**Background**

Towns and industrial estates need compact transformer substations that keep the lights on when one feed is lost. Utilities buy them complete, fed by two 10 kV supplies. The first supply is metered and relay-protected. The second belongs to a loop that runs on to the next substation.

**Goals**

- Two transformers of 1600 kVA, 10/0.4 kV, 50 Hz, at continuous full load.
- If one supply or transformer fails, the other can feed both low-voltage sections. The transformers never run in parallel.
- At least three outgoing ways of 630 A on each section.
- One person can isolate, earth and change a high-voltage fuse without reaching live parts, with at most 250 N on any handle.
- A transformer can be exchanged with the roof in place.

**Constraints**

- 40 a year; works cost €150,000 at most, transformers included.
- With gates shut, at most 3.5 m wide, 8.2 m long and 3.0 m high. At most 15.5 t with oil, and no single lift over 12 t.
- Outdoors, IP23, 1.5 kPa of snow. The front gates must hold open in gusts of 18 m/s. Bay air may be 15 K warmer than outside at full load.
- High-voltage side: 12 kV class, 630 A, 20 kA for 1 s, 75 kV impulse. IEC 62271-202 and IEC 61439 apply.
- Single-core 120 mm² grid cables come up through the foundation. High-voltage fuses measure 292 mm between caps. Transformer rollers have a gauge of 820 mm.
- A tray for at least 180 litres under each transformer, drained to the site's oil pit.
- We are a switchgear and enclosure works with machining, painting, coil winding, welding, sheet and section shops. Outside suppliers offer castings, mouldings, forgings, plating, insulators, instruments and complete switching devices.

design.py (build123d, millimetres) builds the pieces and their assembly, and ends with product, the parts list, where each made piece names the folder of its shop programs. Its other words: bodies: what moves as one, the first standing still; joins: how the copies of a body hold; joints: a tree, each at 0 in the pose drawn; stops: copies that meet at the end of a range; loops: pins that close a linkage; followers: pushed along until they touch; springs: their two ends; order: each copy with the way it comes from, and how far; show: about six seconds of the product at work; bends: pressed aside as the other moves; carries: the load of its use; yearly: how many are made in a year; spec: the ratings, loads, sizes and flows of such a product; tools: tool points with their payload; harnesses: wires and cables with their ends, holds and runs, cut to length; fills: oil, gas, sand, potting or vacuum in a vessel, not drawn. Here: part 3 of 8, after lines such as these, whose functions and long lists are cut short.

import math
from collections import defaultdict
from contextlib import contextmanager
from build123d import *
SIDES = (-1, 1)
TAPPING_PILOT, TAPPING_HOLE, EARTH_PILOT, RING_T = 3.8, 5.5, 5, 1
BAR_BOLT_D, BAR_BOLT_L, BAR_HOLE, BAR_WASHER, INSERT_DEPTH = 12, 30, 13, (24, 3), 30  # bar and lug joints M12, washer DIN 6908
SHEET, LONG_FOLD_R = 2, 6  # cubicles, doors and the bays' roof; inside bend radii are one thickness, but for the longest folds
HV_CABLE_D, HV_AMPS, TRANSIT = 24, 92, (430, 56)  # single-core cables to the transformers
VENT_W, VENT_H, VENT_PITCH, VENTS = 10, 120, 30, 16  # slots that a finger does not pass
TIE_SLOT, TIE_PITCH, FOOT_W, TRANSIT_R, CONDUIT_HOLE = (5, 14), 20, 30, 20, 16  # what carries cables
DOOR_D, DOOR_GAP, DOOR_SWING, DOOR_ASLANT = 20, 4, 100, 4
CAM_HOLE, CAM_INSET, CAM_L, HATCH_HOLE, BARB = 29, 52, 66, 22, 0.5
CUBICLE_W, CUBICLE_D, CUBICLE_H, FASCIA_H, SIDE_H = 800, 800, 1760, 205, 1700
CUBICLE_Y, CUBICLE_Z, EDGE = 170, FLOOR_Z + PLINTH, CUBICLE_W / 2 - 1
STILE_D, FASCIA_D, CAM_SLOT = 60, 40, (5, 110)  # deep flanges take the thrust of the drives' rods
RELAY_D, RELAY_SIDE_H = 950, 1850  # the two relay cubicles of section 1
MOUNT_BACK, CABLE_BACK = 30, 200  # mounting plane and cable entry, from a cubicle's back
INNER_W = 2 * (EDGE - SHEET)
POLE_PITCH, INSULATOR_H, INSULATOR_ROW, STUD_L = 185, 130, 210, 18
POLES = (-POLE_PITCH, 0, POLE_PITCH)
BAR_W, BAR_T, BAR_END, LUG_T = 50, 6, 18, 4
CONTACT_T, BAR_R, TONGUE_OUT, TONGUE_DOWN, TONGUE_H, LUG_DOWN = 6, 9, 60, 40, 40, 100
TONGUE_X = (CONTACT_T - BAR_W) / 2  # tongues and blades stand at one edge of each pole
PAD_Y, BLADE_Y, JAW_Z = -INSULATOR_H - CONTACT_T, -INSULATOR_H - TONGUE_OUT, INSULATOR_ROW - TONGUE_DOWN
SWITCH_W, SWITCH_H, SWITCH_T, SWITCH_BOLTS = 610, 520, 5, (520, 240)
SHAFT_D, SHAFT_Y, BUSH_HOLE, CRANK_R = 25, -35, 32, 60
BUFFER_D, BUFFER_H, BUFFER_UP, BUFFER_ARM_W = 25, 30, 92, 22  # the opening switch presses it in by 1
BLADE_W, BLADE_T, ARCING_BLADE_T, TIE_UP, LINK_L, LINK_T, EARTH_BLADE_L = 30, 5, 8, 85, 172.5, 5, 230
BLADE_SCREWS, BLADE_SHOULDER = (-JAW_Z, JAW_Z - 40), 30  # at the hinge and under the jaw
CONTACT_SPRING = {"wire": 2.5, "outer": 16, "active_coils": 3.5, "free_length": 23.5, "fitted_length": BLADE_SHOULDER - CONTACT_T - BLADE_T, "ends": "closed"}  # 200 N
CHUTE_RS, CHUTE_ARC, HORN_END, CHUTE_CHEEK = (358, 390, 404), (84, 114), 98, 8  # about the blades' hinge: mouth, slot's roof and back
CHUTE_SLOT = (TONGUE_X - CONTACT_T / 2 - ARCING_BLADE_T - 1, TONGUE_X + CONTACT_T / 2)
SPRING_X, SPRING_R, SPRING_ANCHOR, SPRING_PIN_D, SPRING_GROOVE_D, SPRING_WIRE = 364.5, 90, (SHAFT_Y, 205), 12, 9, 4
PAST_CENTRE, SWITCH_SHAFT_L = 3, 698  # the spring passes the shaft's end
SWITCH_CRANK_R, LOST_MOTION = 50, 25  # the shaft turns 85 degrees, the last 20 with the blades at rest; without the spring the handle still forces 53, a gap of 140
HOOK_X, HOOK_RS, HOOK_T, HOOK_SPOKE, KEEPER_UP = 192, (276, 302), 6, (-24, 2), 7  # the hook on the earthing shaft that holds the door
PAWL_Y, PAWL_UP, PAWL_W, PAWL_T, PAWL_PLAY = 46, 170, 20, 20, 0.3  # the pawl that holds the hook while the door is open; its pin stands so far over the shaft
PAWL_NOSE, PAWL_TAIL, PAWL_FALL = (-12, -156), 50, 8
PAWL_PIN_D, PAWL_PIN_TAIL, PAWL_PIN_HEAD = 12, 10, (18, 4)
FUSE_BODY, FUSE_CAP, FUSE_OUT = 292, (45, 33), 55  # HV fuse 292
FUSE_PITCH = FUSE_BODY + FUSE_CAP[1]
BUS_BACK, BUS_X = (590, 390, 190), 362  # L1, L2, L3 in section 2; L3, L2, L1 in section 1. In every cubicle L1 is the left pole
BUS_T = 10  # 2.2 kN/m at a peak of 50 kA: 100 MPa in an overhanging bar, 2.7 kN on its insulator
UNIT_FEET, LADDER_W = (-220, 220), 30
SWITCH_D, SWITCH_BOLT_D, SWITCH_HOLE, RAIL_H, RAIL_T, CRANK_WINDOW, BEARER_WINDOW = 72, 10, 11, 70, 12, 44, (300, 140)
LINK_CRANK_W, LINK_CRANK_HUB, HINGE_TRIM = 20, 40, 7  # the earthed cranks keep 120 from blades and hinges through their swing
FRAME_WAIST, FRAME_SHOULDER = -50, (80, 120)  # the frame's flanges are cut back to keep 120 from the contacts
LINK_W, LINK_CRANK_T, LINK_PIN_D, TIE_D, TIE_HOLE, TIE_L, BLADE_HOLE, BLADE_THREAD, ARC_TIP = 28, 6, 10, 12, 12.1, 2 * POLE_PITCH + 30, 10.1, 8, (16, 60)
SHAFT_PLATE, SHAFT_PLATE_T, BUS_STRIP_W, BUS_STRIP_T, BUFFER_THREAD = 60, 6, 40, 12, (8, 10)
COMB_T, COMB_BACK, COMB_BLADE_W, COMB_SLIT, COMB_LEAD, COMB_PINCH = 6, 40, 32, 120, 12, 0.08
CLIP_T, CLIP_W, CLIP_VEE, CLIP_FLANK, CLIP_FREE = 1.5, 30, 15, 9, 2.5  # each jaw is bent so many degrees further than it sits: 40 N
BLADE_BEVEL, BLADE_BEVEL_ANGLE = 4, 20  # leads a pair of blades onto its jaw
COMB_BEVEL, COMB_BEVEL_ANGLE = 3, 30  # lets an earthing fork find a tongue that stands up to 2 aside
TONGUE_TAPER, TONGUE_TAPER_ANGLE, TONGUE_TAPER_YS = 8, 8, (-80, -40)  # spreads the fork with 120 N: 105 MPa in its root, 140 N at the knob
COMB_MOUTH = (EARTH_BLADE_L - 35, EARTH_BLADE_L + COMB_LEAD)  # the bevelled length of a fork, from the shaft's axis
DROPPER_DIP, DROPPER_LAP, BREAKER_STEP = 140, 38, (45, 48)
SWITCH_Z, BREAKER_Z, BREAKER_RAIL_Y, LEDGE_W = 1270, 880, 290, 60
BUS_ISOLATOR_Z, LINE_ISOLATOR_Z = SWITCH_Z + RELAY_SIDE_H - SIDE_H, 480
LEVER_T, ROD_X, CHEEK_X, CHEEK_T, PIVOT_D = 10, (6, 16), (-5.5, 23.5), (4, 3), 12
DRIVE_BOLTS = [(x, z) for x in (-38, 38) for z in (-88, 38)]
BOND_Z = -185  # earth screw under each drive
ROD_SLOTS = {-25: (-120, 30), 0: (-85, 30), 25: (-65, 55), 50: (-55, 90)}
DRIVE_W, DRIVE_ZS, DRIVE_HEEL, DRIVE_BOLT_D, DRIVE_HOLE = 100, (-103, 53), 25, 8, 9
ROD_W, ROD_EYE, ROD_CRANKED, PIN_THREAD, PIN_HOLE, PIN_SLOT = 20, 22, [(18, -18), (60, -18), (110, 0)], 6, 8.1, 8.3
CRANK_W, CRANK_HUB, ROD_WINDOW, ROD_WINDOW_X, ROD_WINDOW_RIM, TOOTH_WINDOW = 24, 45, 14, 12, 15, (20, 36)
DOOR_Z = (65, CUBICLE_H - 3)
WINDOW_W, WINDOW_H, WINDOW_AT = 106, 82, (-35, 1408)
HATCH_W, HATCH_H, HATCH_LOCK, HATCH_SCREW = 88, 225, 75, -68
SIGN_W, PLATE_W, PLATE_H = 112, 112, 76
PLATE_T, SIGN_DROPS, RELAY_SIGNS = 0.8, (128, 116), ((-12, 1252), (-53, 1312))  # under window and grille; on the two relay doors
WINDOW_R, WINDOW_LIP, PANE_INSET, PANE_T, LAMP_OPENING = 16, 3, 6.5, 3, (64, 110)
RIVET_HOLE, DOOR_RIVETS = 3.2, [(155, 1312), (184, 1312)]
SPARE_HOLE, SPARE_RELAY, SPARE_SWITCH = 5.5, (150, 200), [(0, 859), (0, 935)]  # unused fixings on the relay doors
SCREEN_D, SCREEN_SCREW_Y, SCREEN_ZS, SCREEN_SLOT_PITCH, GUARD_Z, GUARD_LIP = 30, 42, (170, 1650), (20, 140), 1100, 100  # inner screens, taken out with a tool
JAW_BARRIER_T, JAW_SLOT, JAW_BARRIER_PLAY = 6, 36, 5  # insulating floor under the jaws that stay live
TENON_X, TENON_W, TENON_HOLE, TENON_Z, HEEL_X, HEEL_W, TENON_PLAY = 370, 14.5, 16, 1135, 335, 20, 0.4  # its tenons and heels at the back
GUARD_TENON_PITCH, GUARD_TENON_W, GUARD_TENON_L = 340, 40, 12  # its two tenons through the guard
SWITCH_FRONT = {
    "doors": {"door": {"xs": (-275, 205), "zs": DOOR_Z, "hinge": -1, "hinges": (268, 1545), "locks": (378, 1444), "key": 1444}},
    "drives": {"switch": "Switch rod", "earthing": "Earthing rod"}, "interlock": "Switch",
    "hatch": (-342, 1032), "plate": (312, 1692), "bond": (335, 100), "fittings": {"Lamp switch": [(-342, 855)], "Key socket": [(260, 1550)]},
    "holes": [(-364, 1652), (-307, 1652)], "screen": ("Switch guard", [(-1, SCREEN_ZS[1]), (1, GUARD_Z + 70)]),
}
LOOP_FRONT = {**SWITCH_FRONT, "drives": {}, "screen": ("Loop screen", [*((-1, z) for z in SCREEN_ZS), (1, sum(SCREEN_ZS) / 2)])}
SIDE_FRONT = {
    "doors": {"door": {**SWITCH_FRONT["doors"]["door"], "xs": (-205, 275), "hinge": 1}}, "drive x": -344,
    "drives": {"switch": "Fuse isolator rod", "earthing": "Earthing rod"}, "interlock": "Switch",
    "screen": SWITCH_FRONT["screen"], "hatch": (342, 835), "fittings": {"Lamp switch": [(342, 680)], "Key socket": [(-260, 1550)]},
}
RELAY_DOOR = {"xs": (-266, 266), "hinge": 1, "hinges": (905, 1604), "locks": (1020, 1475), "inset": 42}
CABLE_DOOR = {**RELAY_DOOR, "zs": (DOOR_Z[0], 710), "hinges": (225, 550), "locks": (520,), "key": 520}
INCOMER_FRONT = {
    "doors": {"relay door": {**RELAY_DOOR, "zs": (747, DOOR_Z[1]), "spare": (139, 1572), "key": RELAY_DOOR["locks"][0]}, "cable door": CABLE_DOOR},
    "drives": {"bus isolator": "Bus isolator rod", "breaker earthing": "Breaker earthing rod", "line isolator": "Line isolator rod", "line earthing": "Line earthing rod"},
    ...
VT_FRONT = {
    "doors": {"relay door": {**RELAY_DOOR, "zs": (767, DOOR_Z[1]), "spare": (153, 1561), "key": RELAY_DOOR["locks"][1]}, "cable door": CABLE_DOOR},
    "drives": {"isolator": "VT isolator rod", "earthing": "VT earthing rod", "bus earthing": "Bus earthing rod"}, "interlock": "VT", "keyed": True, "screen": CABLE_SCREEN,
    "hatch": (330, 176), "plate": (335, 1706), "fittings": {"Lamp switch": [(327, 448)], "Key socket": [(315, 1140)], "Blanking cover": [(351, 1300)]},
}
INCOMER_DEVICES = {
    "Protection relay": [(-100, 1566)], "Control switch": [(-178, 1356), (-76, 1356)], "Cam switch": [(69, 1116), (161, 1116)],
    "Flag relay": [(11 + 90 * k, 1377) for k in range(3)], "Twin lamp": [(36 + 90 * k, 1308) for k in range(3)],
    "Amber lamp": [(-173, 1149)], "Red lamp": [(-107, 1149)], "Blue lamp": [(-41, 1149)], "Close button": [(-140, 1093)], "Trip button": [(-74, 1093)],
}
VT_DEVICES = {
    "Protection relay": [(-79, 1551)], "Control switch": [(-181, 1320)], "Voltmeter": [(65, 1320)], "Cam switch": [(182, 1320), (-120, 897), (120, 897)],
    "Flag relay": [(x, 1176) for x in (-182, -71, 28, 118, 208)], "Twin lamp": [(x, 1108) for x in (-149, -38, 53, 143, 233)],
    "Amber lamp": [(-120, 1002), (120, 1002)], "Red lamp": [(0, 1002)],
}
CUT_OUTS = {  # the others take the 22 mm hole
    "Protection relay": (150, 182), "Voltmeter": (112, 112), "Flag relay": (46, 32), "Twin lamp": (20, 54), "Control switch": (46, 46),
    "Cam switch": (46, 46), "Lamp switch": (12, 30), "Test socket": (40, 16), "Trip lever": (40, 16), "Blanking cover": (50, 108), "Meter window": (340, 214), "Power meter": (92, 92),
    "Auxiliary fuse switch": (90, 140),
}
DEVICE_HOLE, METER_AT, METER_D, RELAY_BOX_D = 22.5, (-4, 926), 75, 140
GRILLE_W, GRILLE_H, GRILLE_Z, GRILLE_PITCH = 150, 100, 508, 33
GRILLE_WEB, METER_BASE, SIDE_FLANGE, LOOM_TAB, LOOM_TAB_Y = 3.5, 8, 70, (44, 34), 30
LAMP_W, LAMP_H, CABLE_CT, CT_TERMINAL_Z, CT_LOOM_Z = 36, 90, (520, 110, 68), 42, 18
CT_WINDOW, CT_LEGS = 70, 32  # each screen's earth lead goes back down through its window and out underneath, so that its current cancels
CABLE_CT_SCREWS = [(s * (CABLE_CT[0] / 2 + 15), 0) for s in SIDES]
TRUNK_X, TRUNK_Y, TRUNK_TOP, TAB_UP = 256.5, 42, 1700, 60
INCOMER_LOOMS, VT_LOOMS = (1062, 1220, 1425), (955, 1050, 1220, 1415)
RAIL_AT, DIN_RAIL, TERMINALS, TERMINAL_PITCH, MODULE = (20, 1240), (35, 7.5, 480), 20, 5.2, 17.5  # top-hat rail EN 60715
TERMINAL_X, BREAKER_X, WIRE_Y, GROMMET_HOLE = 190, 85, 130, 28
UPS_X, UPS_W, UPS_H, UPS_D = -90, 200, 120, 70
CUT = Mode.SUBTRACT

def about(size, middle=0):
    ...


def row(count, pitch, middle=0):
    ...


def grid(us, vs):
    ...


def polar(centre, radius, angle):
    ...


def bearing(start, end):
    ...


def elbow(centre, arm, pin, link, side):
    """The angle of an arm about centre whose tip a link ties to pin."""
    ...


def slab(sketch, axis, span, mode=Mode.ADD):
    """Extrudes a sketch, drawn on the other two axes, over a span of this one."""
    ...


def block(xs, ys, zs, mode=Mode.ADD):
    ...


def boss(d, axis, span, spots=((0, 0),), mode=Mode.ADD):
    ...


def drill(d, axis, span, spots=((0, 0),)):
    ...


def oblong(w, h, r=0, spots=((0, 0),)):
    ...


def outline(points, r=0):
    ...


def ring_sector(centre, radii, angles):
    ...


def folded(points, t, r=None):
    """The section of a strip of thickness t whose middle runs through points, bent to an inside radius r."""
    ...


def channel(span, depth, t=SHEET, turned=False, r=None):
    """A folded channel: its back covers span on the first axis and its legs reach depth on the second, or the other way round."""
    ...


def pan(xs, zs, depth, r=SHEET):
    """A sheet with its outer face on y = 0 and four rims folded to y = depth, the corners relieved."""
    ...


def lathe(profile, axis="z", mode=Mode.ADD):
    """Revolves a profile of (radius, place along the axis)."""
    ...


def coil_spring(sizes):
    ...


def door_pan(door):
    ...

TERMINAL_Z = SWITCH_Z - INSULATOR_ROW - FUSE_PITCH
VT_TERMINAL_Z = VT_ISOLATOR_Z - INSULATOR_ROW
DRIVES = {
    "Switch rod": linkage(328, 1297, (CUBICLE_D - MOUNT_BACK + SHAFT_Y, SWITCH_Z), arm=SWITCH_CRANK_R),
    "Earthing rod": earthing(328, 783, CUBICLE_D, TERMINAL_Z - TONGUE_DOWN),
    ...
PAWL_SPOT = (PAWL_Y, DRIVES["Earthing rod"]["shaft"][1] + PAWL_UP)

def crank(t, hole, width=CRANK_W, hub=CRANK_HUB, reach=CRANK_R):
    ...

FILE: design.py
def make_switch_crank():
    """Its second arm takes the opening spring past centre, until the heel stands on the bearer; the third stands upright on the buffer when the switch is open."""
    (shut, opened), reach = DRIVES["Switch rod"]["cranks"], BUFFER_UP + BUFFER_D / 2
    pin = polar((0, 0), SPRING_R, 270 + PAST_CENTRE)
    heel = (pin[0] - CRANK_W / 2, SWITCH_T - SHAFT_Y)
    with BuildPart() as bell:
        add(crank(LEVER_T, PIN_THREAD, reach=SWITCH_CRANK_R))
        slab(Rot(0, 0, 270 + PAST_CENTRE - shut) * oblong(SPRING_R, CRANK_W, 0, [(SPRING_R / 2, 0)]), "x", about(LEVER_T))
        slab(Rot(0, 0, -shut) * oblong(heel[1] - heel[0] + 2, CRANK_W + 4, CRANK_W, [(sum(heel) / 2 - 1, pin[1])]), "x", about(LEVER_T))
        slab(Rot(0, 0, 90 - opened) * oblong(reach, BUFFER_ARM_W, 4, [(reach / 2, 0)]), "x", about(LEVER_T))
        drill(SPRING_PIN_D, "x", about(LEVER_T), [polar((0, 0), SPRING_R, 270 + PAST_CENTRE - shut)])
        drill(SHAFT_D, "x", about(LEVER_T))
    return bell.part


def make_switch_buffer():
    with BuildPart() as buffer:
        boss(BUFFER_D, "z", (0, BUFFER_H))
        fillet(buffer.edges().sort_by(Axis.Z)[-1], 4)
        boss(BUFFER_THREAD[0], "z", (-BUFFER_THREAD[1], 0))
    return buffer.part


# ---------------------------------------------------------------- HV switchgear


BLADE_TIE = (BLADE_Y, TIE_UP - JAW_Z)
CRANK_SHUT = elbow((SHAFT_Y, 0), CRANK_R, BLADE_TIE, LINK_L, 1)
LINK_PIN = polar((SHAFT_Y, 0), CRANK_R, CRANK_SHUT)
SPRING_PIN = polar((SHAFT_Y, 0), SPRING_R, 270 + PAST_CENTRE)
SPRING_HOOK = (SPRING_GROOVE_D + SPRING_WIRE) / 2  # from a pin's axis to the middle of the hook's wire
OPENING_SPRING = {  # 540 N with the switch closed, 135 N with it open: 20 J
    "wire": SPRING_WIRE, "outer": 24, "active_coils": 48, "free_length": 228, "fitted_length": round(math.dist(SPRING_PIN, SPRING_ANCHOR) + 2 * SPRING_HOOK, 1), "ends": "hooks",
}
BLADE_HINGE = (-TONGUE_OUT, -INSULATOR_ROW - JAW_Z)  # from the upper insulator's face
CHUTE_SCREW = polar(BLADE_HINGE, sum(CHUTE_RS[:2]) / 2, CHUTE_ARC[0] + 2)


def spring_pin(foot):
    """Welded into a plate that begins at x = foot; the spring's hook lies in its groove."""
    r, groove, (near, far) = SPRING_PIN_D / 2, SPRING_GROOVE_D / 2, about(5, SPRING_X)
    with BuildPart() as pin:
        lathe([(0, foot), (r, foot), (r, near), (groove, near), (groove, far), (r, far), (r, far + 4), (r - 1, far + 5), (0, far + 5)], "x")
    return pin.part


def make_crank_pin():
    return spring_pin(DRIVES["Switch rod"]["x"] - LEVER_T / 2)


def make_anchor_pin():
    return spring_pin(SWITCH_W / 2 - SWITCH_T)


def make_opening_spring():
    with BuildPart() as spring:
        add(coil_spring(OPENING_SPRING))
        drill(SPRING_PIN_D, "y", about(OPENING_SPRING["outer"]), grid([0], (SPRING_HOOK, OPENING_SPRING["fitted_length"] - SPRING_HOOK)))  # the hooks' eyes
    return spring.part


def make_link_crank():
    return crank(LINK_CRANK_T, LINK_PIN_D + 0.2, LINK_CRANK_W, LINK_CRANK_HUB)


def make_shaft():
    with BuildPart() as shaft:
        boss(SHAFT_D, "x", about(INNER_W - 1))
    return shaft.part


def make_switch_shaft():
    with BuildPart() as shaft:
        boss(SHAFT_D, "x", about(SWITCH_SHAFT_L))
    return shaft.part


def make_shaft_bush():
    """It snaps into the laser-cut hole of the switch's frame."""
    bore, r = SHAFT_D / 2 + 0.05, BUSH_HOLE / 2
    with BuildPart() as bush:
        lathe([(bore, -13), (r - 1.5, -13), (r + BARB, -SWITCH_T - 1), (r + BARB, -SWITCH_T), (r - 0.15, -SWITCH_T), (r - 0.15, 0), (r + 3.5, 0), (r + 3.5, 3), (bore, 3)])
        block((0, BUSH_HOLE), about(4), about(BUSH_HOLE), CUT)
    return bush.part


def make_shaft_plate():
    with BuildPart() as plate:
        slab(oblong(SHAFT_PLATE, SHAFT_PLATE, 8), "z", (0, SHAFT_PLATE_T))
        drill(SHAFT_D + 0.3, "z", (0, SHAFT_PLATE_T))
    return plate.part


def make_switch_frame():
    half = [(SWITCH_T, SWITCH_H / 2), (FRAME_WAIST, SWITCH_H / 2), (FRAME_WAIST, FRAME_SHOULDER[1]), (SWITCH_T - SWITCH_D, FRAME_SHOULDER[0])]
    with BuildPart() as frame:
        slab(Pos(0, SWITCH_T) * channel(about(SWITCH_W), -SWITCH_D, SWITCH_T), "z", about(SWITCH_H))
        slab(outline(half + [(y, -z) for y, z in half[::-1]]), "x", about(SWITCH_W), Mode.INTERSECT)
        drill(BAR_HOLE, "y", (0, SWITCH_T), grid(POLES, about(2 * INSULATOR_ROW)))
        drill(SWITCH_HOLE, "y", (0, SWITCH_T), grid(*map(about, SWITCH_BOLTS)))
        drill(BUSH_HOLE, "x", about(SWITCH_W), [(SHAFT_Y, 0)])
        drill(LINK_PIN_D + 1, "x", about(SWITCH_W), [LINK_PIN])  # the link pin goes in through it
        drill(SPRING_PIN_D, "x", (0, SWITCH_W / 2), [SPRING_ANCHOR])
    return frame.part


def shedded_post(high, core, shed, count, stud=False):
    ribs = [(r, z + dz) for z in row(count, (high - 40) / count, high / 2) for r, dz in ((core, -7), (shed, -3), (shed, 1), (core, 7))]
    with BuildPart() as post:
        lathe([(0, 0), (core + 7, 0), (core + 7, 12), *ribs, (core, high), (0, high)])
        drill(BAR_BOLT_D, "z", (high - INSERT_DEPTH, high))
        if stud:
            boss(BAR_BOLT_D, "z", (-STUD_L, 0))
    return post.part


def make_post_insulator():
    return shedded_post(INSULATOR_H, 26, 36, 4, stud=True)


def tapped_strip(ys):
    with BuildPart() as strip:
        block(about(BUS_STRIP_W), about(max(ys) - min(ys) + BUS_STRIP_W), (-BUS_STRIP_T, 0))
        drill(BAR_BOLT_D, "z", (-BUS_STRIP_T, 0), grid([0], ys))
    return strip.part


def make_bus_strip():
    """Welded under a side's upper flange, for the studs of the bus insulators."""
    return tapped_strip([back - BUS_BACK[1] for back in BUS_BACK])


def make_stud_strip():
    """Welded behind the switch's frame, for the studs of its insulators."""
    return tapped_strip(POLES)


def make_surge_arrester():
    return shedded_post(INSULATOR_H, 28, 48, 5, stud=True)


def contact(down=0, trim=0):
    """A copper angle that is bolted at the origin, with a tongue for the blades folded up from one edge, and a second hole further down."""
    foot, (low, high), root = (-CONTACT_T, 0), about(TONGUE_H, -TONGUE_DOWN), TONGUE_X + CONTACT_T + BAR_R
    low += trim
    bottom = -down - BAR_END if down else low
    with BuildPart() as piece:
        slab(oblong(BAR_W, BAR_END - bottom, 6, [(0, (BAR_END + bottom) / 2)]), "y", foot)
        slab(oblong(BAR_W, TONGUE_H + 2 * CONTACT_T, 2, [(root - BAR_W / 2, -TONGUE_DOWN)]), "y", foot, CUT)
        slab(folded([(root, -CONTACT_T / 2), (TONGUE_X, -CONTACT_T / 2), (TONGUE_X, -TONGUE_OUT - BLADE_W / 2)], CONTACT_T, BAR_R), "z", (low, high))
        fillet(piece.edges().filter_by(Axis.X).group_by(Axis.Y)[0], 4)
        drill(BAR_HOLE, "y", foot, grid([0], sorted({-down, 0})))
    return piece.part


def make_switch_contact():
    """The jaw. Its horn reaches into the chute, so that the arcing blade meets it first and leaves it last."""
    with BuildPart() as piece:
        add(contact())
        slab(ring_sector(BLADE_HINGE, (CHUTE_RS[0], CHUTE_RS[1] - 0.2), (CHUTE_ARC[0] + 0.5, HORN_END)), "x", about(CONTACT_T, TONGUE_X))
        block(about(CONTACT_T, TONGUE_X), (-TONGUE_OUT - BLADE_W / 2, -TONGUE_OUT), (-TONGUE_DOWN, 0))
        fillet(piece.edges().filter_by(Axis.X).sort_by(Axis.Y)[:2], 10)
        drill(6, "x", about(CONTACT_T, TONGUE_X), [CHUTE_SCREW])
    return piece.part


def make_hinge_contact():
    with BuildPart() as piece:
        mirror(contact(trim=HINGE_TRIM), Plane.XY)
        drill(BLADE_HOLE, "x", about(CONTACT_T, TONGUE_X), [(-TONGUE_OUT, TONGUE_DOWN)])
    return piece.part


VT_PAD = (PAD_Y, VT_TERMINAL_Z - LUG_DOWN - FUSE_PITCH)
TERMINAL_TAILS = {"Cable terminal": LUG_DOWN, "Line terminal": 0, "Breaker terminal": BUS_ISOLATOR_Z - INSULATOR_ROW - BREAKER_Z, "VT terminal": VT_TERMINAL_Z - VT_PAD[1]}


def earthed_terminal(name):
    """A contact whose tongue thins toward both edges, so that it wedges the earthing fork open."""
    depth = TONGUE_TAPER * math.tan(math.radians(TONGUE_TAPER_ANGLE))
    corner = [(CONTACT_T / 2 - x, TONGUE_H / 2 - z) for x, z in ((0, TONGUE_TAPER), (0, 0), (depth, 0))]
    with BuildPart() as terminal:
        add(contact(TERMINAL_TAILS[name]))
        for face, edge in grid(SIDES, SIDES):
            slab(outline([(TONGUE_X + face * x, edge * z - TONGUE_DOWN) for x, z in corner][:: face * edge]), "y", TONGUE_TAPER_YS, CUT)
    return terminal.part


def make_cable_terminal():
    return earthed_terminal("Cable terminal")


def make_line_terminal():
    """It has no tail: the lug lies under its bolt, which leaves the cable room for its termination."""
    return earthed_terminal("Line terminal")


def make_breaker_terminal():
    return earthed_terminal("Breaker terminal")


def make_vt_terminal():
    return earthed_terminal("VT terminal")


def blade_blank(arcing=False):
    """The arcing blade of a pair is tapped for both screws, and its tip runs in the chute."""
    through = (BLADE_T / 2 - (ARCING_BLADE_T if arcing else BLADE_T), BLADE_T / 2)
    with BuildPart() as blank:
        slab(oblong(BLADE_W, 2 * JAW_Z + BLADE_W, BLADE_W), "x", through)
        if arcing:
            slab(oblong(*ARC_TIP, ARC_TIP[0], [((BLADE_W - ARC_TIP[0]) / 2, CHUTE_RS[1] - 3 - JAW_Z - ARC_TIP[1] / 2)]), "x", through)
        drill(BLADE_THREAD if arcing else BLADE_HOLE, "x", through, grid([0], BLADE_SCREWS))
        drill(TIE_HOLE, "x", through, [(0, TIE_UP - JAW_Z)])
    return blank.part


def bevelled_blade(s):
    """Its face on side s lies on the jaw."""
    depth = BLADE_BEVEL * math.tan(math.radians(BLADE_BEVEL_ANGLE))
    with BuildPart() as blade:
        add(blade_blank(arcing=s > 0))
        slab(outline([(s * (BLADE_T / 2 - x), BLADE_W / 2 - y) for x, y in ((0, BLADE_BEVEL), (0, 0), (depth, 0))][::s]), "z", about(3 * JAW_Z), CUT)
    return blade.part


def make_switch_blade():
    return bevelled_blade(-1)


def make_arcing_blade():
    return bevelled_blade(1)


def make_blade_spacer():
    """Keeps the open pair 0.4 closer than the jaw is thick."""
    with BuildPart() as ring:
        boss(CONTACT_SPRING["outer"], "z", (0, CONTACT_T - 0.4))
        drill(BLADE_HOLE + 0.1, "z", (0, CONTACT_T))
    return ring.part


def make_contact_spring():
    return coil_spring(CONTACT_SPRING)


def make_blade_tie():
    with BuildPart() as tie:
        boss(TIE_D, "x", about(TIE_L))
    return tie.part


def make_blade_link():
    with BuildPart() as link:
        slab(oblong(LINK_L + LINK_W, LINK_W, LINK_W / 2, [(LINK_L / 2, 0)]), "x", about(LINK_T))
        drill(LINK_PIN_D + 0.1, "x", about(LINK_T))
        drill(TIE_D + 0.2, "x", about(LINK_T), [(LINK_L, 0)])
    return link.part


def make_link_pin():
    with BuildPart() as pin:
        boss(LINK_PIN_D, "x", about(TIE_L))
    return pin.part


def make_arc_chute():
    """The arc is drawn along its slot, whose walls give off the gas that puts it out."""
    mouth, roof, back = CHUTE_RS
    with BuildPart() as chute:
        slab(ring_sector(BLADE_HINGE, (mouth, back), CHUTE_ARC), "x", (CHUTE_SLOT[0] - CHUTE_CHEEK, CHUTE_SLOT[1] + CHUTE_CHEEK))
        fillet(chute.edges().filter_by(Axis.X), 5)
        drill(2 * roof, "x", CHUTE_SLOT, [BLADE_HINGE])
        drill(6.6, "x", (CHUTE_SLOT[1], CHUTE_SLOT[1] + CHUTE_CHEEK), [CHUTE_SCREW])
    return chute.part


def comb_blank():
    """Three forked blades on one back, which is brazed along the shaft."""
    root, tip, through = SHAFT_D / 2, EARTH_BLADE_L + COMB_LEAD, about(COMB_T)
    with BuildPart() as comb:
        block(about(2 * POLE_PITCH + COMB_BLADE_W), (root, root + COMB_BACK), through)
        slab(oblong(COMB_BLADE_W, tip - root, 4, grid(POLES, [(root + tip) / 2])), "z", through)
        slab(oblong(CONTACT_T - COMB_PINCH, 2 * COMB_SLIT, CONTACT_T, grid(POLES, [tip])), "z", through, CUT)
    return comb.part


def make_earthing_comb():
    """Both fingers of each fork are bevelled on the face that leads, so that the tongue wedges them apart."""
    half, flare = (CONTACT_T - COMB_PINCH) / 2, COMB_BEVEL * math.tan(math.radians(COMB_BEVEL_ANGLE))
    side = [(half, COMB_T / 2 - COMB_BEVEL), (half + flare, COMB_T / 2)]
    with BuildPart() as comb:
        add(comb_blank())
        for x in POLES:
            slab(Pos(x, 0) * outline(side + [(-u, z) for u, z in side[::-1]]), "y", COMB_MOUTH, CUT)
    return comb.part


def make_door_hook():
    """Stands on the earthing shaft. Its bow leaves the door's keeper only as the blades go home."""
    shut, opened = DRIVES["Earthing rod"]["cranks"]
    with BuildPart() as hook:
        slab(ring_sector((0, 0), HOOK_RS, (180 - round(shut - opened, 1), 180)), "x", about(HOOK_T))
        fillet(hook.edges().filter_by(Axis.X).sort_by(Axis.Z)[-2:], 3)
        block(about(HOOK_T), (-HOOK_RS[1] - 2, 0), HOOK_SPOKE)
        drill(SHAFT_D, "x", about(HOOK_T))
    return hook.part


def make_door_keeper():
    """Welded to the door's skin; its toe reaches behind the hook's bow."""
    toe = DRIVES["Earthing rod"]["shaft"][0] - HOOK_RS[0] + 3
    with BuildPart() as keeper:
        slab(outline([(-50, SHEET), (-8, SHEET), (-8, toe), (5, toe), (5, toe + 16), (-26, toe + 16), (-50, 12)]), "z", about(HOOK_T))
    return keeper.part


def make_door_pawl():
    """The rim of the shut door bears on its tail. When the door opens it swings plumb over the end of the hook's bow: the earth stays on, and the rocker keeps the switch open."""
    tail, through = (DOOR_D + PAWL_W / 2 - PAWL_Y, PAWL_TAIL), about(PAWL_T)
    with BuildPart() as pawl:
        boss(PAWL_W + PAWL_PIN_D, "x", through)
        slab(Rot(0, 0, bearing((0, 0), tail)) * oblong(math.hypot(*tail) + PAWL_W, PAWL_W, PAWL_W, [(math.hypot(*tail) / 2, 0)]), "x", through)
        slab(Rot(0, 0, bearing((0, 0), PAWL_NOSE)) * oblong(math.hypot(*PAWL_NOSE), PAWL_W, 2, [(math.hypot(*PAWL_NOSE) / 2, 0)]), "x", through)
        drill(PAWL_PIN_D, "x", through)
    return pawl.part


def make_pawl_pin():
    """Its shoulder stands on the stile's flange at x = 0, and its tail is welded behind it."""
    long = PAWL_T + 2 * PAWL_PLAY
    with BuildPart() as pin:
        boss(PAWL_PIN_TAIL, "x", (-3 * SHEET, 0))
        boss(PAWL_PIN_D - 0.2, "x", (0, long))
        boss(PAWL_PIN_HEAD[0], "x", (long, long + PAWL_PIN_HEAD[1]))
    return pin.part


def make_hv_fuse():
    with BuildPart() as fuse:
        boss(86, "z", about(FUSE_BODY))
        chamfer(fuse.edges().filter_by(GeomType.CIRCLE), 3)
        boss(FUSE_CAP[0], "z", about(FUSE_BODY + 2 * FUSE_CAP[1]))
    return fuse.part


def make_fuse_clip():
    t, vee = CLIP_T, math.radians(CLIP_VEE)
    crest = (FUSE_CAP[0] + t) / 2 / math.cos(vee)  # HV clips 292, drawn as the cap spreads them
    waist = crest - CLIP_FLANK * math.tan(vee)
    jaw = [(waist + 4, -FUSE_OUT - CLIP_FLANK - 6), (waist, -FUSE_OUT - CLIP_FLANK), (crest, -FUSE_OUT), (waist, CLIP_FLANK - FUSE_OUT), (waist, -t / 2)]
    with BuildPart() as clip:
        slab(folded([(-x, y) for x, y in jaw] + jaw[::-1], t, 2 * t), "z", about(CLIP_W))
        drill(BAR_HOLE, "y", (-t, 0))
    return clip.part


RISER_ROWS = row(3, INSULATOR_ROW + FUSE_PITCH / 2, SWITCH_Z - FUSE_PITCH / 2)[::-1]


def hv_bar(holes):
    with BuildPart() as bar:
        slab(oblong(BAR_W, max(holes) - min(holes) + 2 * BAR_END, 8, [(0, (max(holes) + min(holes)) / 2)]), "y", (-BAR_T, 0))
        drill(BAR_HOLE, "y", (-BAR_T, 0), grid([0], holes))
    return bar.part


def make_link_bar():
    return hv_bar((0, FUSE_PITCH))


def make_riser_bar():
    return hv_bar(RISER_ROWS)


BREAKER_PAD = (-340, BREAKER_Z - 55)


def make_breaker_bottom_bar():
    (y, z), pad, back = BREAKER_PAD, LINE_ISOLATOR_Z + INSULATOR_ROW, -INSULATOR_H - BAR_T / 2
    knee, shelf = y + BREAKER_STEP[0], pad + BREAKER_STEP[1]
    with BuildPart() as bar:
        slab(folded([(y - BAR_END, z - BAR_T / 2), (knee, z - BAR_T / 2), (knee, shelf), (back, shelf), (back, pad - BAR_END)], BAR_T, BAR_R), "x", about(BAR_W))
        drill(BAR_HOLE, "z", (z - BAR_T, z), [(0, y)])
        drill(BAR_HOLE, "y", about(BAR_T, back), [(0, pad)])
    return bar.part


def dropper(back):
    """From a switch's upper bolt, under the nearer busbars, up to its own."""
    y, top = MOUNT_BACK - back - PAD_Y, SIDE_H + INSULATOR_H - SWITCH_Z - INSULATOR_ROW - BAR_T / 2
    shelf = [(-BAR_T / 2, top - DROPPER_DIP), (y + DROPPER_LAP, top - DROPPER_DIP), (y + DROPPER_LAP, top)] if back > BUS_BACK[-1] else [(-BAR_T / 2, top)]
    with BuildPart() as bar:
        slab(folded([(-BAR_T / 2, -BAR_END), *shelf, (y - BAR_W / 2, top)], BAR_T, BAR_R), "x", about(BAR_W))
        drill(BAR_HOLE, "y", (-BAR_T, 0))
    return bar.part


def make_long_dropper():
    return dropper(BUS_BACK[0])


def make_middle_dropper():
    return dropper(BUS_BACK[1])


def make_short_dropper():
    return dropper(BUS_BACK[2])


FRONT_BUS_POSTS, REAR_BUS_POSTS = about(2 * BUS_X), about(2 * BUS_X, -CUBICLE_W / 2)


def hv_busbar(cubicles, holes):
    end = (cubicles - 1) * CUBICLE_W / 2 + POLE_PITCH + BAR_W / 2 + 10
    start = min(-end, holes[0] - 20)
    with BuildPart() as bar:
        slab(oblong(end - start, BAR_W, 8, [((start + end) / 2, 0)]), "z", (0, BUS_T))
        drill(BAR_HOLE, "z", (0, BUS_T), grid(holes, [0]))
    return bar.part


def make_front_busbar():
    return hv_busbar(3, FRONT_BUS_POSTS)


def make_rear_busbar():
    return hv_busbar(2, REAR_BUS_POSTS)


ISOLATOR_PADS = ((-INSULATOR_H, 1), (PAD_Y, -1))


def make_isolator_frame():
    with BuildPart() as frame:
        block(about(SWITCH_W), (0, SWITCH_T), about(SWITCH_H))
        for s in SIDES:
            slab(outline([(0, -90), (0, 90), (BLADE_Y - 30, 30), (BLADE_Y - 30, -30)]), "x", (s * SWITCH_W / 2, s * (SWITCH_W / 2 - 8)))
        for y, s in ISOLATOR_PADS:
            with Locations(*[Location((x, 0, s * INSULATOR_ROW), (90, 0, 0)) for x in POLES]):
                add(shedded_post(-y, 26, 36, 4))
            for x in POLES:
                slab(outline([(y + 12, s * 190), (y, s * 190), (y, s * 184), (-205, s * 184), (-205, s * 140), (-175, s * 140), (y + 12, s * 170)][::s]), "x", about(CONTACT_T, x))
        drill(SHAFT_D + 0.2, "x", about(SWITCH_W), [(BLADE_Y, 0)])
        drill(SWITCH_HOLE, "y", (0, SWITCH_T), grid(*map(about, SWITCH_BOLTS)))
    return frame.part


def make_isolator_rotor():
    with BuildPart() as rotor:
        boss(SHAFT_D + 0.08, "x", about(SWITCH_W + 100), [(BLADE_Y, 0)])  # the ends are serrated for the crank
        boss(60, "x", about(SWITCH_W - 17), [(BLADE_Y, 0)])
        for x in POLES:
            slab(oblong(BLADE_W, 320, BLADE_W, [(BLADE_Y, 0)]), "x", about(CONTACT_T + 2 * BLADE_T, x))
            slab(oblong(BLADE_W, 60, 0, grid([BLADE_Y], about(280))), "x", about(CONTACT_T, x), CUT)
    return rotor.part


BREAKER_END_Y, BREAKER_FOOT = PAD_Y - CONTACT_T, (BREAKER_RAIL_Y - RELAY_D + MOUNT_BACK, BREAKER_Z - 125)
LEDGE_XS = about(INNER_W - LEDGE_W)


def make_vacuum_breaker():
    y, z = BREAKER_FOOT
    with BuildPart() as breaker:
        slab(oblong(140, 200, 10, [(y + 10, z + 100)]), "x", about(500))
        for x in POLES:
            boss(76, "y", (y + 80, BREAKER_END_Y), [(x, BREAKER_Z)])
            for rib in row(5, 28, y + 170):
                boss(90, "y", about(8, rib), [(x, BREAKER_Z)])
            boss(40, "z", (BREAKER_PAD[1], BREAKER_Z), [(x, BREAKER_PAD[0])])
        drill(BAR_BOLT_D, "y", (BREAKER_END_Y - INSERT_DEPTH, BREAKER_END_Y), grid(POLES, [BREAKER_Z]))
        drill(BAR_BOLT_D, "z", (BREAKER_PAD[1], BREAKER_PAD[1] + INSERT_DEPTH), grid(POLES, [BREAKER_PAD[0]]))
        drill(BAR_BOLT_D, "z", (z, z + INSERT_DEPTH), grid(UNIT_FEET, [y]))
    return breaker.part


VT_FOOT = (-110, VT_PAD[1] - 325)


def make_voltage_transformer():
    y, z = VT_FOOT
    with BuildPart() as unit_vt:
        block(about(540), about(220, y), (z, z + 12))
        slab(oblong(150, 210, 30, grid(POLES, [y])), "z", (z, z + 200))
        slab(oblong(60, 2 * (y - VT_PAD[0]), 10, grid(POLES, [y])), "z", (z, VT_PAD[1] + 25))
        drill(BAR_BOLT_D, "y", (VT_PAD[0], VT_PAD[0] + INSERT_DEPTH), grid(POLES, [VT_PAD[1]]))
        drill(BAR_BOLT_D, "z", (z, z + INSERT_DEPTH), grid(UNIT_FEET, [y]))
    return unit_vt.part

def make_mounting_rail():
    with BuildPart() as rail:
        block(about(INNER_W), (0, RAIL_T), about(RAIL_H))
        drill(BAR_HOLE, "y", (0, RAIL_T), grid(UNIT_FEET, [0]))
    return rail.part


def make_breaker_rail():
    """Unbolted from its ledges, it lets the vacuum breaker down to the cable door."""
    with BuildPart() as rail:
        block(about(INNER_W - 2 * RAIL_T), about(RAIL_H), (-RAIL_T, 0))
        drill(BAR_BOLT_D, "z", (-RAIL_T, 0), grid(LEDGE_XS, [0]))
        drill(BAR_HOLE, "z", (-RAIL_T, 0), grid(UNIT_FEET, [0]))
    return rail.part


def make_breaker_ledge():
    with BuildPart() as ledge:
        slab(oblong(LEDGE_W, RAIL_H), "z", (-RAIL_T, 0))
        drill(BAR_HOLE, "z", (-RAIL_T, 0))
    return ledge.part


def make_switch_bearer():
    crank_x, through = DRIVES["Switch rod"]["x"], (0, RAIL_T)
    with BuildPart() as bearer:
        block(about(INNER_W), through, about(SWITCH_BOLTS[1] + RAIL_H))
        slab(oblong(*BEARER_WINDOW, 20), "y", through, CUT)
        slab(oblong(CRANK_WINDOW, CRANK_R, 10, [(crank_x + ROD_X[0], CRANK_R - 15)]), "y", through, CUT)  # the crank swings through it
        drill(BUFFER_THREAD[0], "y", through, [(crank_x, BUFFER_UP)])
        drill(SWITCH_BOLT_D, "y", through, grid(*map(about, SWITCH_BOLTS)))
    return bearer.part


def ladder_rails(rows):
    """Rails at the heights rows, tapped for the studs of insulators."""
    for z in rows:
        block(about(INNER_W), (0, RAIL_T), about(RAIL_H, z))
    drill(BAR_BOLT_D, "y", (0, RAIL_T), grid(POLES, rows))


def ladder_sides(zs):
    for x in about(INNER_W - LADDER_W):
        block(about(LADDER_W, x), (0, RAIL_T), zs)


def make_switch_ladder():
    """The bearer of a switch, in one with the rail of its cable terminals. The barrier's tenons stand in it."""
    with BuildPart() as frame:
        add(make_switch_bearer())
        ladder_sides((TERMINAL_Z - SWITCH_Z, 0))
        ladder_rails([TERMINAL_Z - SWITCH_Z])
        drill(TENON_HOLE, "y", (0, RAIL_T), grid(about(2 * TENON_X), [TENON_Z - SWITCH_Z]))
    return frame.part


def make_loop_ladder():
    with BuildPart() as frame:
        ladder_sides(RISER_ROWS[::2])
        ladder_rails(RISER_ROWS)
    return frame.part


# ---------------------------------------------------------------- Cubicles


def drives_of(front):
    return {name: {**DRIVES[rod], "x": front.get("drive x", DRIVES[rod]["x"]), "keyed": "keyed" in front} for name, rod in front["drives"].items()}


def cut_outs(devices):
    for device, spots in devices.items():
        if device in CUT_OUTS:
            slab(oblong(*CUT_OUTS[device], 0, spots), "y", (0, SHEET), CUT)
        else:
            drill(DEVICE_HOLE, "y", (0, SHEET), spots)


def trunk_slots(origin):
    return oblong(*TIE_SLOT, TIE_SLOT[0], grid(about(TIE_PITCH, TRUNK_Y - origin), [TRUNK_TOP]))


def stile(front, s):
    """The folded upright beside a cubicle's doors."""
    door = next(iter(front["doors"].values()))
    x, z = front["hatch"]
    inner, outer = door["xs"][s > 0] + s * (DOOR_GAP + SHEET / 2), s * (EDGE - SHEET / 2)
    with BuildPart() as upright:
        slab(folded([(inner, STILE_D), (inner, SHEET / 2), (outer, SHEET / 2), (outer, DOOR_D)], SHEET), "z", (0, CUBICLE_H))
        drill(TAPPING_PILOT, "x", about(SHEET, inner), [(SCREEN_SCREW_Y, at) for side, at in front["screen"][1] if side == s])
        if s != door["hinge"]:
            cams = [(DOOR_D + CAM_SLOT[0] / 2, lock) for leaf in front["doors"].values() for lock in leaf["locks"]]
            slab(oblong(*CAM_SLOT, CAM_SLOT[0], cams), "x", about(SHEET, inner), CUT)
        elif "relay door" in front["doors"]:
            slab(trunk_slots(0), "x", about(SHEET, inner), CUT)
        if s != door["hinge"] and "switch" in front["drives"]:
            drill(PAWL_PIN_TAIL, "x", about(SHEET, inner), [PAWL_SPOT])
        cut_outs(front["fittings"])
        slab(oblong(*LAMP_OPENING, 6, [(x, z)]), "y", (0, SHEET), CUT)
        drill(HATCH_HOLE, "y", (0, SHEET), [(x, z + HATCH_LOCK)])
        drill(TAPPING_PILOT, "y", (0, SHEET), [(x, z + HATCH_SCREW)])
        for drive in drives_of(front).values():
            x, z = drive["x"], drive["z"]
            drill(DRIVE_HOLE, "y", (0, SHEET), [(x + u, z + v) for u, v in DRIVE_BOLTS])
            block((x + ROD_X[0] - 1, x + ROD_X[1] + 3), (0, SHEET), [z + v for v in ROD_SLOTS[drive["setting"]]], CUT)
            block(about(LEVER_T, x), (0, SHEET), about(60, z), CUT)
            drill(EARTH_PILOT, "y", (0, SHEET), [(x - math.copysign(DRIVE_BOLTS[0][0], x), z + BOND_Z)])
        if "bond" in front:
            drill(EARTH_PILOT, "y", (0, SHEET), [front["bond"]])
        if "holes" in front:
            drill(RIVET_HOLE, "y", (0, SHEET), front["holes"])
    return upright.part


def make_lamp_stile():
    return stile(LOOP_FRONT, -1)


def make_drive_stile():
    return stile(SWITCH_FRONT, 1)


def make_plain_stile():
    return stile(LOOP_FRONT, 1)


def make_side_drive_stile():
    return stile(SIDE_FRONT, -1)


def make_side_lamp_stile():
    return stile(SIDE_FRONT, 1)


def make_left_incomer_stile():
    return stile(INCOMER_FRONT, -1)


def make_right_incomer_stile():
    return stile(INCOMER_FRONT, 1)


def make_left_vt_stile():
    return stile(VT_FRONT, -1)


def make_right_vt_stile():
    return stile(VT_FRONT, 1)


def front_rail(width, zs, depth=DOOR_D):
    with BuildPart() as rail:
        slab(channel(zs, depth, turned=True), "x", about(width))
    return rail.part


def rail_under(door, low=0):
    return front_rail(door["xs"][1] - door["xs"][0] + 2 * DOOR_GAP, (low, door["zs"][0] - DOOR_GAP))


def make_fascia():
    zs = (CUBICLE_H, CUBICLE_H + FASCIA_H)
    with BuildPart() as fascia:
        add(front_rail(2 * EDGE, zs, FASCIA_D))
        slab(oblong(4 * SHEET, FASCIA_D, SHEET, grid(about(2 * EDGE), [DOOR_D + FASCIA_D / 2])), "z", zs, CUT)  # its flanges reach in between the sides
    return fascia.part


def make_kick_rail():
    return rail_under(SWITCH_FRONT["doors"]["door"])


def make_wide_kick_rail():
    return rail_under(CABLE_DOOR)


def make_incomer_middle_rail():
    return rail_under(INCOMER_FRONT["doors"]["relay door"], CABLE_DOOR["zs"][1] + DOOR_GAP)


def make_vt_middle_rail():
    return rail_under(VT_FRONT["doors"]["relay door"], CABLE_DOOR["zs"][1] + DOOR_GAP)


def door_opening(front):
    """The width between the stiles, and its middle."""
    left, right = next(iter(front["doors"].values()))["xs"]
    return right - left + 2 * DOOR_GAP, (left + right) / 2


def screen_holes(front, rows, middle):
    """Slots to look through, which a finger does not pass, and the holes for the screws."""
    slab(oblong(VENT_W, VENT_H, VENT_W, grid(row(12, SCREEN_SLOT_PITCH[0]), row(rows, SCREEN_SLOT_PITCH[1], middle))), "y", (-SHEET, 0), CUT)
    for s, z in front["screen"][1]:
        drill(TAPPING_HOLE, "x", (0, s * CUBICLE_W), [(SCREEN_SCREW_Y - STILE_D, z)])


def inner_screen(front, top, rows, middle):
    """Stands behind a door that no earthing switch holds shut; its back lies on y = 0."""
    with BuildPart() as screen:
        pan(about(door_opening(front)[0]), (DOOR_Z[0], top), -SCREEN_D)
        screen_holes(front, rows, middle)
    return screen.part


def make_cable_screen():
    return inner_screen(VT_FRONT, CABLE_DOOR["zs"][1], 1, GRILLE_Z)


def make_loop_screen():
    return inner_screen(LOOP_FRONT, DOOR_Z[1], 2, WINDOW_AT[1])


def make_switch_guard():
    """Keeps whoever changes a fuse from the jaws and droppers, which stay live: it stands before them, and carries the front of the barrier under them."""
    width, relief = door_opening(SWITCH_FRONT)[0], 2 * SHEET + 1
    with BuildPart() as guard:
        slab(channel(about(width), -SCREEN_D), "z", (GUARD_Z + SCREEN_D, DOOR_Z[1]))
        slab(folded([(-SHEET / 2, DOOR_Z[1]), (-SHEET / 2, GUARD_Z), (GUARD_LIP - STILE_D, GUARD_Z)], SHEET), "x", about(width - 2 * relief))
        screen_holes(SWITCH_FRONT, 2, WINDOW_AT[1])
        slab(oblong(GUARD_TENON_W + 2 * JAW_BARRIER_PLAY, JAW_BARRIER_T + TENON_PLAY, 1, grid(about(GUARD_TENON_PITCH), [TENON_Z])), "y", (-SHEET, 0), CUT)
    return guard.part


def jaw_barrier(cubicle, beside, reach):
    """Closes the cubicle from side to side over the fuses. Only the blades pass it, beside each pole's middle, in slots that end reach before their hinge."""
    back, half, play, through = CUBICLE_D - MOUNT_BACK, INNER_W / 2 - 2, JAW_BARRIER_PLAY, about(JAW_BARRIER_T)
    front, rear = STILE_D + TENON_PLAY, back - play
    with BuildPart() as barrier:
        with BuildSketch() as plan:
            add(oblong(2 * half, rear - front, 0, [(0, (front + rear) / 2)]))
            add(oblong(TENON_W, 2 * (play + SWITCH_T + RAIL_T + play), 0, grid(about(2 * TENON_X), [rear])))
            add(oblong(HEEL_W, 2 * (play + SWITCH_T - TENON_PLAY), 0, grid(about(2 * HEEL_X), [rear])))
            add(oblong(GUARD_TENON_W, 2 * GUARD_TENON_L, 0, grid(about(GUARD_TENON_PITCH, door_opening(cubicle)[1]), [front])))
            add(oblong(2 * DRIVE_W, 6 * play, 0, grid(about(2 * half), [front])), mode=CUT)  # for the rocker
            add(oblong(SWITCH_T + 2 * play, -2 * FRAME_WAIST, 0, grid(about(SWITCH_W - SWITCH_T), [rear])), mode=CUT)
            add(oblong(JAW_SLOT, 2 * (reach - BLADE_Y - play), 0, [(x + beside, rear) for x in POLES]), mode=CUT)
            fillet(plan.vertices(), 4)
        slab(plan.sketch, "z", through)
    return barrier.part


def make_switch_barrier():
    return jaw_barrier(SWITCH_FRONT, TONGUE_X + (BLADE_T - ARCING_BLADE_T) / 2, 60)


def make_isolator_barrier():
    return jaw_barrier(SIDE_FRONT, 0, 105)


def cubicle_side(depth, high):
    """Its outer face lies on x = 0; the upper flange carries the bus insulators."""
    with BuildPart() as side:
        slab(channel((0, high), SIDE_FLANGE, turned=True), "y", about(depth - DOOR_D))
        drill(BAR_HOLE, "z", (high - SHEET, high), sorted({(EDGE - BUS_X, s * ((depth - DOOR_D) / 2 - back)) for back in BUS_BACK for s in SIDES}))
    return side.part


def make_cubicle_side():
    return cubicle_side(CUBICLE_D, SIDE_H)


def make_relay_cubicle_side():
    return cubicle_side(RELAY_D, RELAY_SIDE_H)


def window_outline(inset):
    return oblong(WINDOW_W - 2 * inset, WINDOW_H - 2 * inset, WINDOW_R - inset)


def make_cubicle_door():
    with BuildPart() as door:
        door_pan(SWITCH_FRONT["doors"]["door"])
        slab(Pos(WINDOW_AT) * window_outline(WINDOW_LIP), "y", (0, SHEET), CUT)
        drill(RIVET_HOLE, "y", (0, SHEET), DOOR_RIVETS + grid(*map(about, (WINDOW_W, WINDOW_H), WINDOW_AT)))
    return door.part


def make_side_cubicle_door():
    with BuildPart() as door:
        mirror(make_cubicle_door(), Plane.YZ)
    return door.part


def make_window_seal():
    with BuildPart() as seal:
        for inset, span, mode in ((0, (-3, 0), Mode.ADD), (WINDOW_LIP, (0, SHEET), Mode.ADD), (1.5, (SHEET, 5), Mode.ADD), (8, (-3, 5), CUT), (PANE_INSET, about(PANE_T, SHEET / 2), CUT)):
            slab(window_outline(inset), "y", span, mode)
    return seal.part


def make_window_pane():
    with BuildPart() as pane:
        slab(window_outline(PANE_INSET), "y", about(PANE_T, SHEET / 2))
    return pane.part


def make_lamp_hatch():
    with BuildPart() as hatch:
        slab(oblong(HATCH_W, HATCH_H, 3), "y", (-SHEET, 0))
        drill(HATCH_HOLE, "y", (-SHEET, 0), [(0, HATCH_LOCK)])
        drill(TAPPING_HOLE, "y", (-SHEET, 0), [(0, HATCH_SCREW)])
    return hatch.part


def make_hatch_lock():
    r = HATCH_HOLE / 2
    with BuildPart() as lock:
        lathe([(0, -10), (11, -10), (15, -5), (15, -SHEET), (r - 0.1, -SHEET), (r - 0.1, SHEET), (r + 0.8, SHEET), (r + 0.8, 9), (r - 1, 16), (0, 16)], "y")
        slab(oblong(22, 24, 8, [(-19, 0)]), "x", about(3))
        slab(oblong(18, 46, 9, [(0, -26)]), "y", (-26, -23))
    return lock.part


def make_warning_sign():
    with BuildPart() as sign:
        slab(outline([polar((0, 0), (SIGN_W + 6) / math.sqrt(3), a) for a in (90, 210, 330)], 4), "y", (-1, 0))
    return sign.part


def make_rating_plate():
    with BuildPart() as plate:
        slab(oblong(PLATE_W, PLATE_H, 3), "y", (-PLATE_T, 0))
    return plate.part


def make_cable_door():
    step_across = GRILLE_PITCH / 2
    mesh = [(i * step_across, GRILLE_Z + j * step_across) for i in range(-4, 5) for j in range(-3, 4) if (i + j) % 2]
    with BuildPart() as door:
        door_pan(CABLE_DOOR)
        with BuildSketch(Plane.XZ):
            with Locations(*mesh):
                RegularPolygon(step_across - GRILLE_WEB, 4)
            with Locations((0, GRILLE_Z)):
                Rectangle(GRILLE_W, GRILLE_H, mode=Mode.INTERSECT)
        extrude(amount=-SHEET, mode=CUT)
    return door.part


def relay_door(front, devices, looms, spares=()):
    with BuildPart() as door:
        door_pan(front["doors"]["relay door"])
        cut_outs(devices)
        drill(SPARE_HOLE, "y", (0, SHEET), [*grid(*map(about, SPARE_RELAY, front["doors"]["relay door"]["spare"])), *spares])
        rim, tabs = (RELAY_DOOR["xs"][1] - SHEET, RELAY_DOOR["xs"][1]), [z + TAB_UP for z in looms]
        slab(oblong(*LOOM_TAB, 6, grid([LOOM_TAB_Y], tabs)), "x", rim)  # the wiring is tied to these
        slab(oblong(*TIE_SLOT, TIE_SLOT[0], grid([LOOM_TAB_Y], tabs)), "x", rim, CUT)
    return door.part


def make_incomer_door():
    return relay_door(INCOMER_FRONT, {**INCOMER_DEVICES, "Meter window": [METER_AT]}, INCOMER_LOOMS)


def make_vt_door():
    return relay_door(VT_FRONT, VT_DEVICES, VT_LOOMS, SPARE_SWITCH)


BOX_X, BOX_Y, BOX_Z = RELAY_DOOR["xs"][1] + DOOR_GAP + SHEET, DOOR_D + RELAY_BOX_D, CABLE_DOOR["zs"][1] + DOOR_GAP


def make_relay_box():
    """Screens the instruments on the door from the HV parts; its back lies on y = 0, and its sides lap the stiles' flanges."""
    with BuildPart() as box:
        pan(about(2 * (BOX_X + SHEET)), (BOX_Z, CUBICLE_H), -RELAY_BOX_D)
        for z in RELAY_DOOR["locks"]:
            block(about(10, -BOX_X), about(12, -RELAY_BOX_D), about(130, z), CUT)
        slab(trunk_slots(BOX_Y), "x", (BOX_X, BOX_X + SHEET), CUT)
        drill(GROMMET_HOLE, "z", (BOX_Z, BOX_Z + SHEET), [(TERMINAL_X, WIRE_Y - BOX_Y)])
    return box.part


def make_terminal_rail():
    w, h, length = DIN_RAIL
    half = [(0.5 - h, w / 2), (0.5 - h, 13), (-0.5, 13)]
    with BuildPart() as rail:
        slab(folded([(y, -z) for y, z in half] + half[::-1], 1, 0.8), "x", about(length))
    return rail.part


def rail_device(width, steps):
    """A body of steps (height, front) whose foot snaps behind both lips of the rail."""
    w, h, _ = DIN_RAIL
    for high, front in steps:
        block(about(width), (-h - front, -3), about(high))
    slab(outline([(-h, -w / 2), (-h, w / 2), (1 - h, w / 2), (1 - h, w / 2 - BARB), (-3, w / 2 + 1), (-3, -w / 2 - 1), (1 - h, BARB - w / 2), (1 - h, -w / 2)]), "x", about(width), CUT)


def make_terminal_strip():
    xs, front = row(TERMINALS, TERMINAL_PITCH), -DIN_RAIL[1] - 40
    with BuildPart() as strip:
        rail_device(TERMINALS * TERMINAL_PITCH + 12, [(48, 30), (30, 40)])
        drill(3.6, "y", (front, front + 6), grid(xs, about(16)))
    return strip.part


def miniature_breaker(poles):
    with BuildPart() as breaker:
        rail_device(poles * MODULE, [(84, 44), (45, 62)])
        block(about(poles * MODULE - 6), (-DIN_RAIL[1] - 70, -DIN_RAIL[1] - 62), about(7, 4))
        drill(7, "y", (-DIN_RAIL[1] - 44, -DIN_RAIL[1] - 38), grid(row(poles, MODULE), about(64)))
    return breaker.part


def make_control_breaker():
    return miniature_breaker(2)


def make_vt_breaker():
    return miniature_breaker(3)


def make_control_ups():
    """Keeps relay and breaker supplied while a fault pulls the station's own 230 V down."""
    with BuildPart() as ups:
        rail_device(UPS_W, [(UPS_H, UPS_D)])
    return ups.part


def make_cubicle_lamp():
    with BuildPart() as lamp:
        block(about(LAMP_W), (0, LAMP_W), about(LAMP_H))
        boss(LAMP_W - 4, "z", about(LAMP_H - 10), [(0, LAMP_W)])
    return lamp.part


def make_cable_transformer():
    w, d, h = CABLE_CT
    with BuildPart() as ct:  # it stands over the floor transit
        slab(oblong(w, d, 20), "z", (0, h))
        slab(oblong(w + 54, 50, 6), "z", (0, 8))
        block(about(TRANSIT[0] + 40), about(d), (0, CT_LEGS), CUT)
        drill(CT_WINDOW, "z", (0, h), grid(POLES, [0]))
        drill(6.6, "z", (0, 8), CABLE_CT_SCREWS)
    return ct.part


METER_SCREWS = [(-55, -80), (-55, 80), (155, 0)]


def make_meter_niche():
    w, h = CUT_OUTS["Meter window"]
    with BuildPart() as niche:
        pan(about(w + 12), about(h + 12), -METER_D)
        drill(TAPPING_PILOT, "y", (-SHEET, 0), METER_SCREWS)
        slab(oblong(64, 28, 14, [(0, -METER_D / 2)]), "z", (0, h), CUT)
    return niche.part
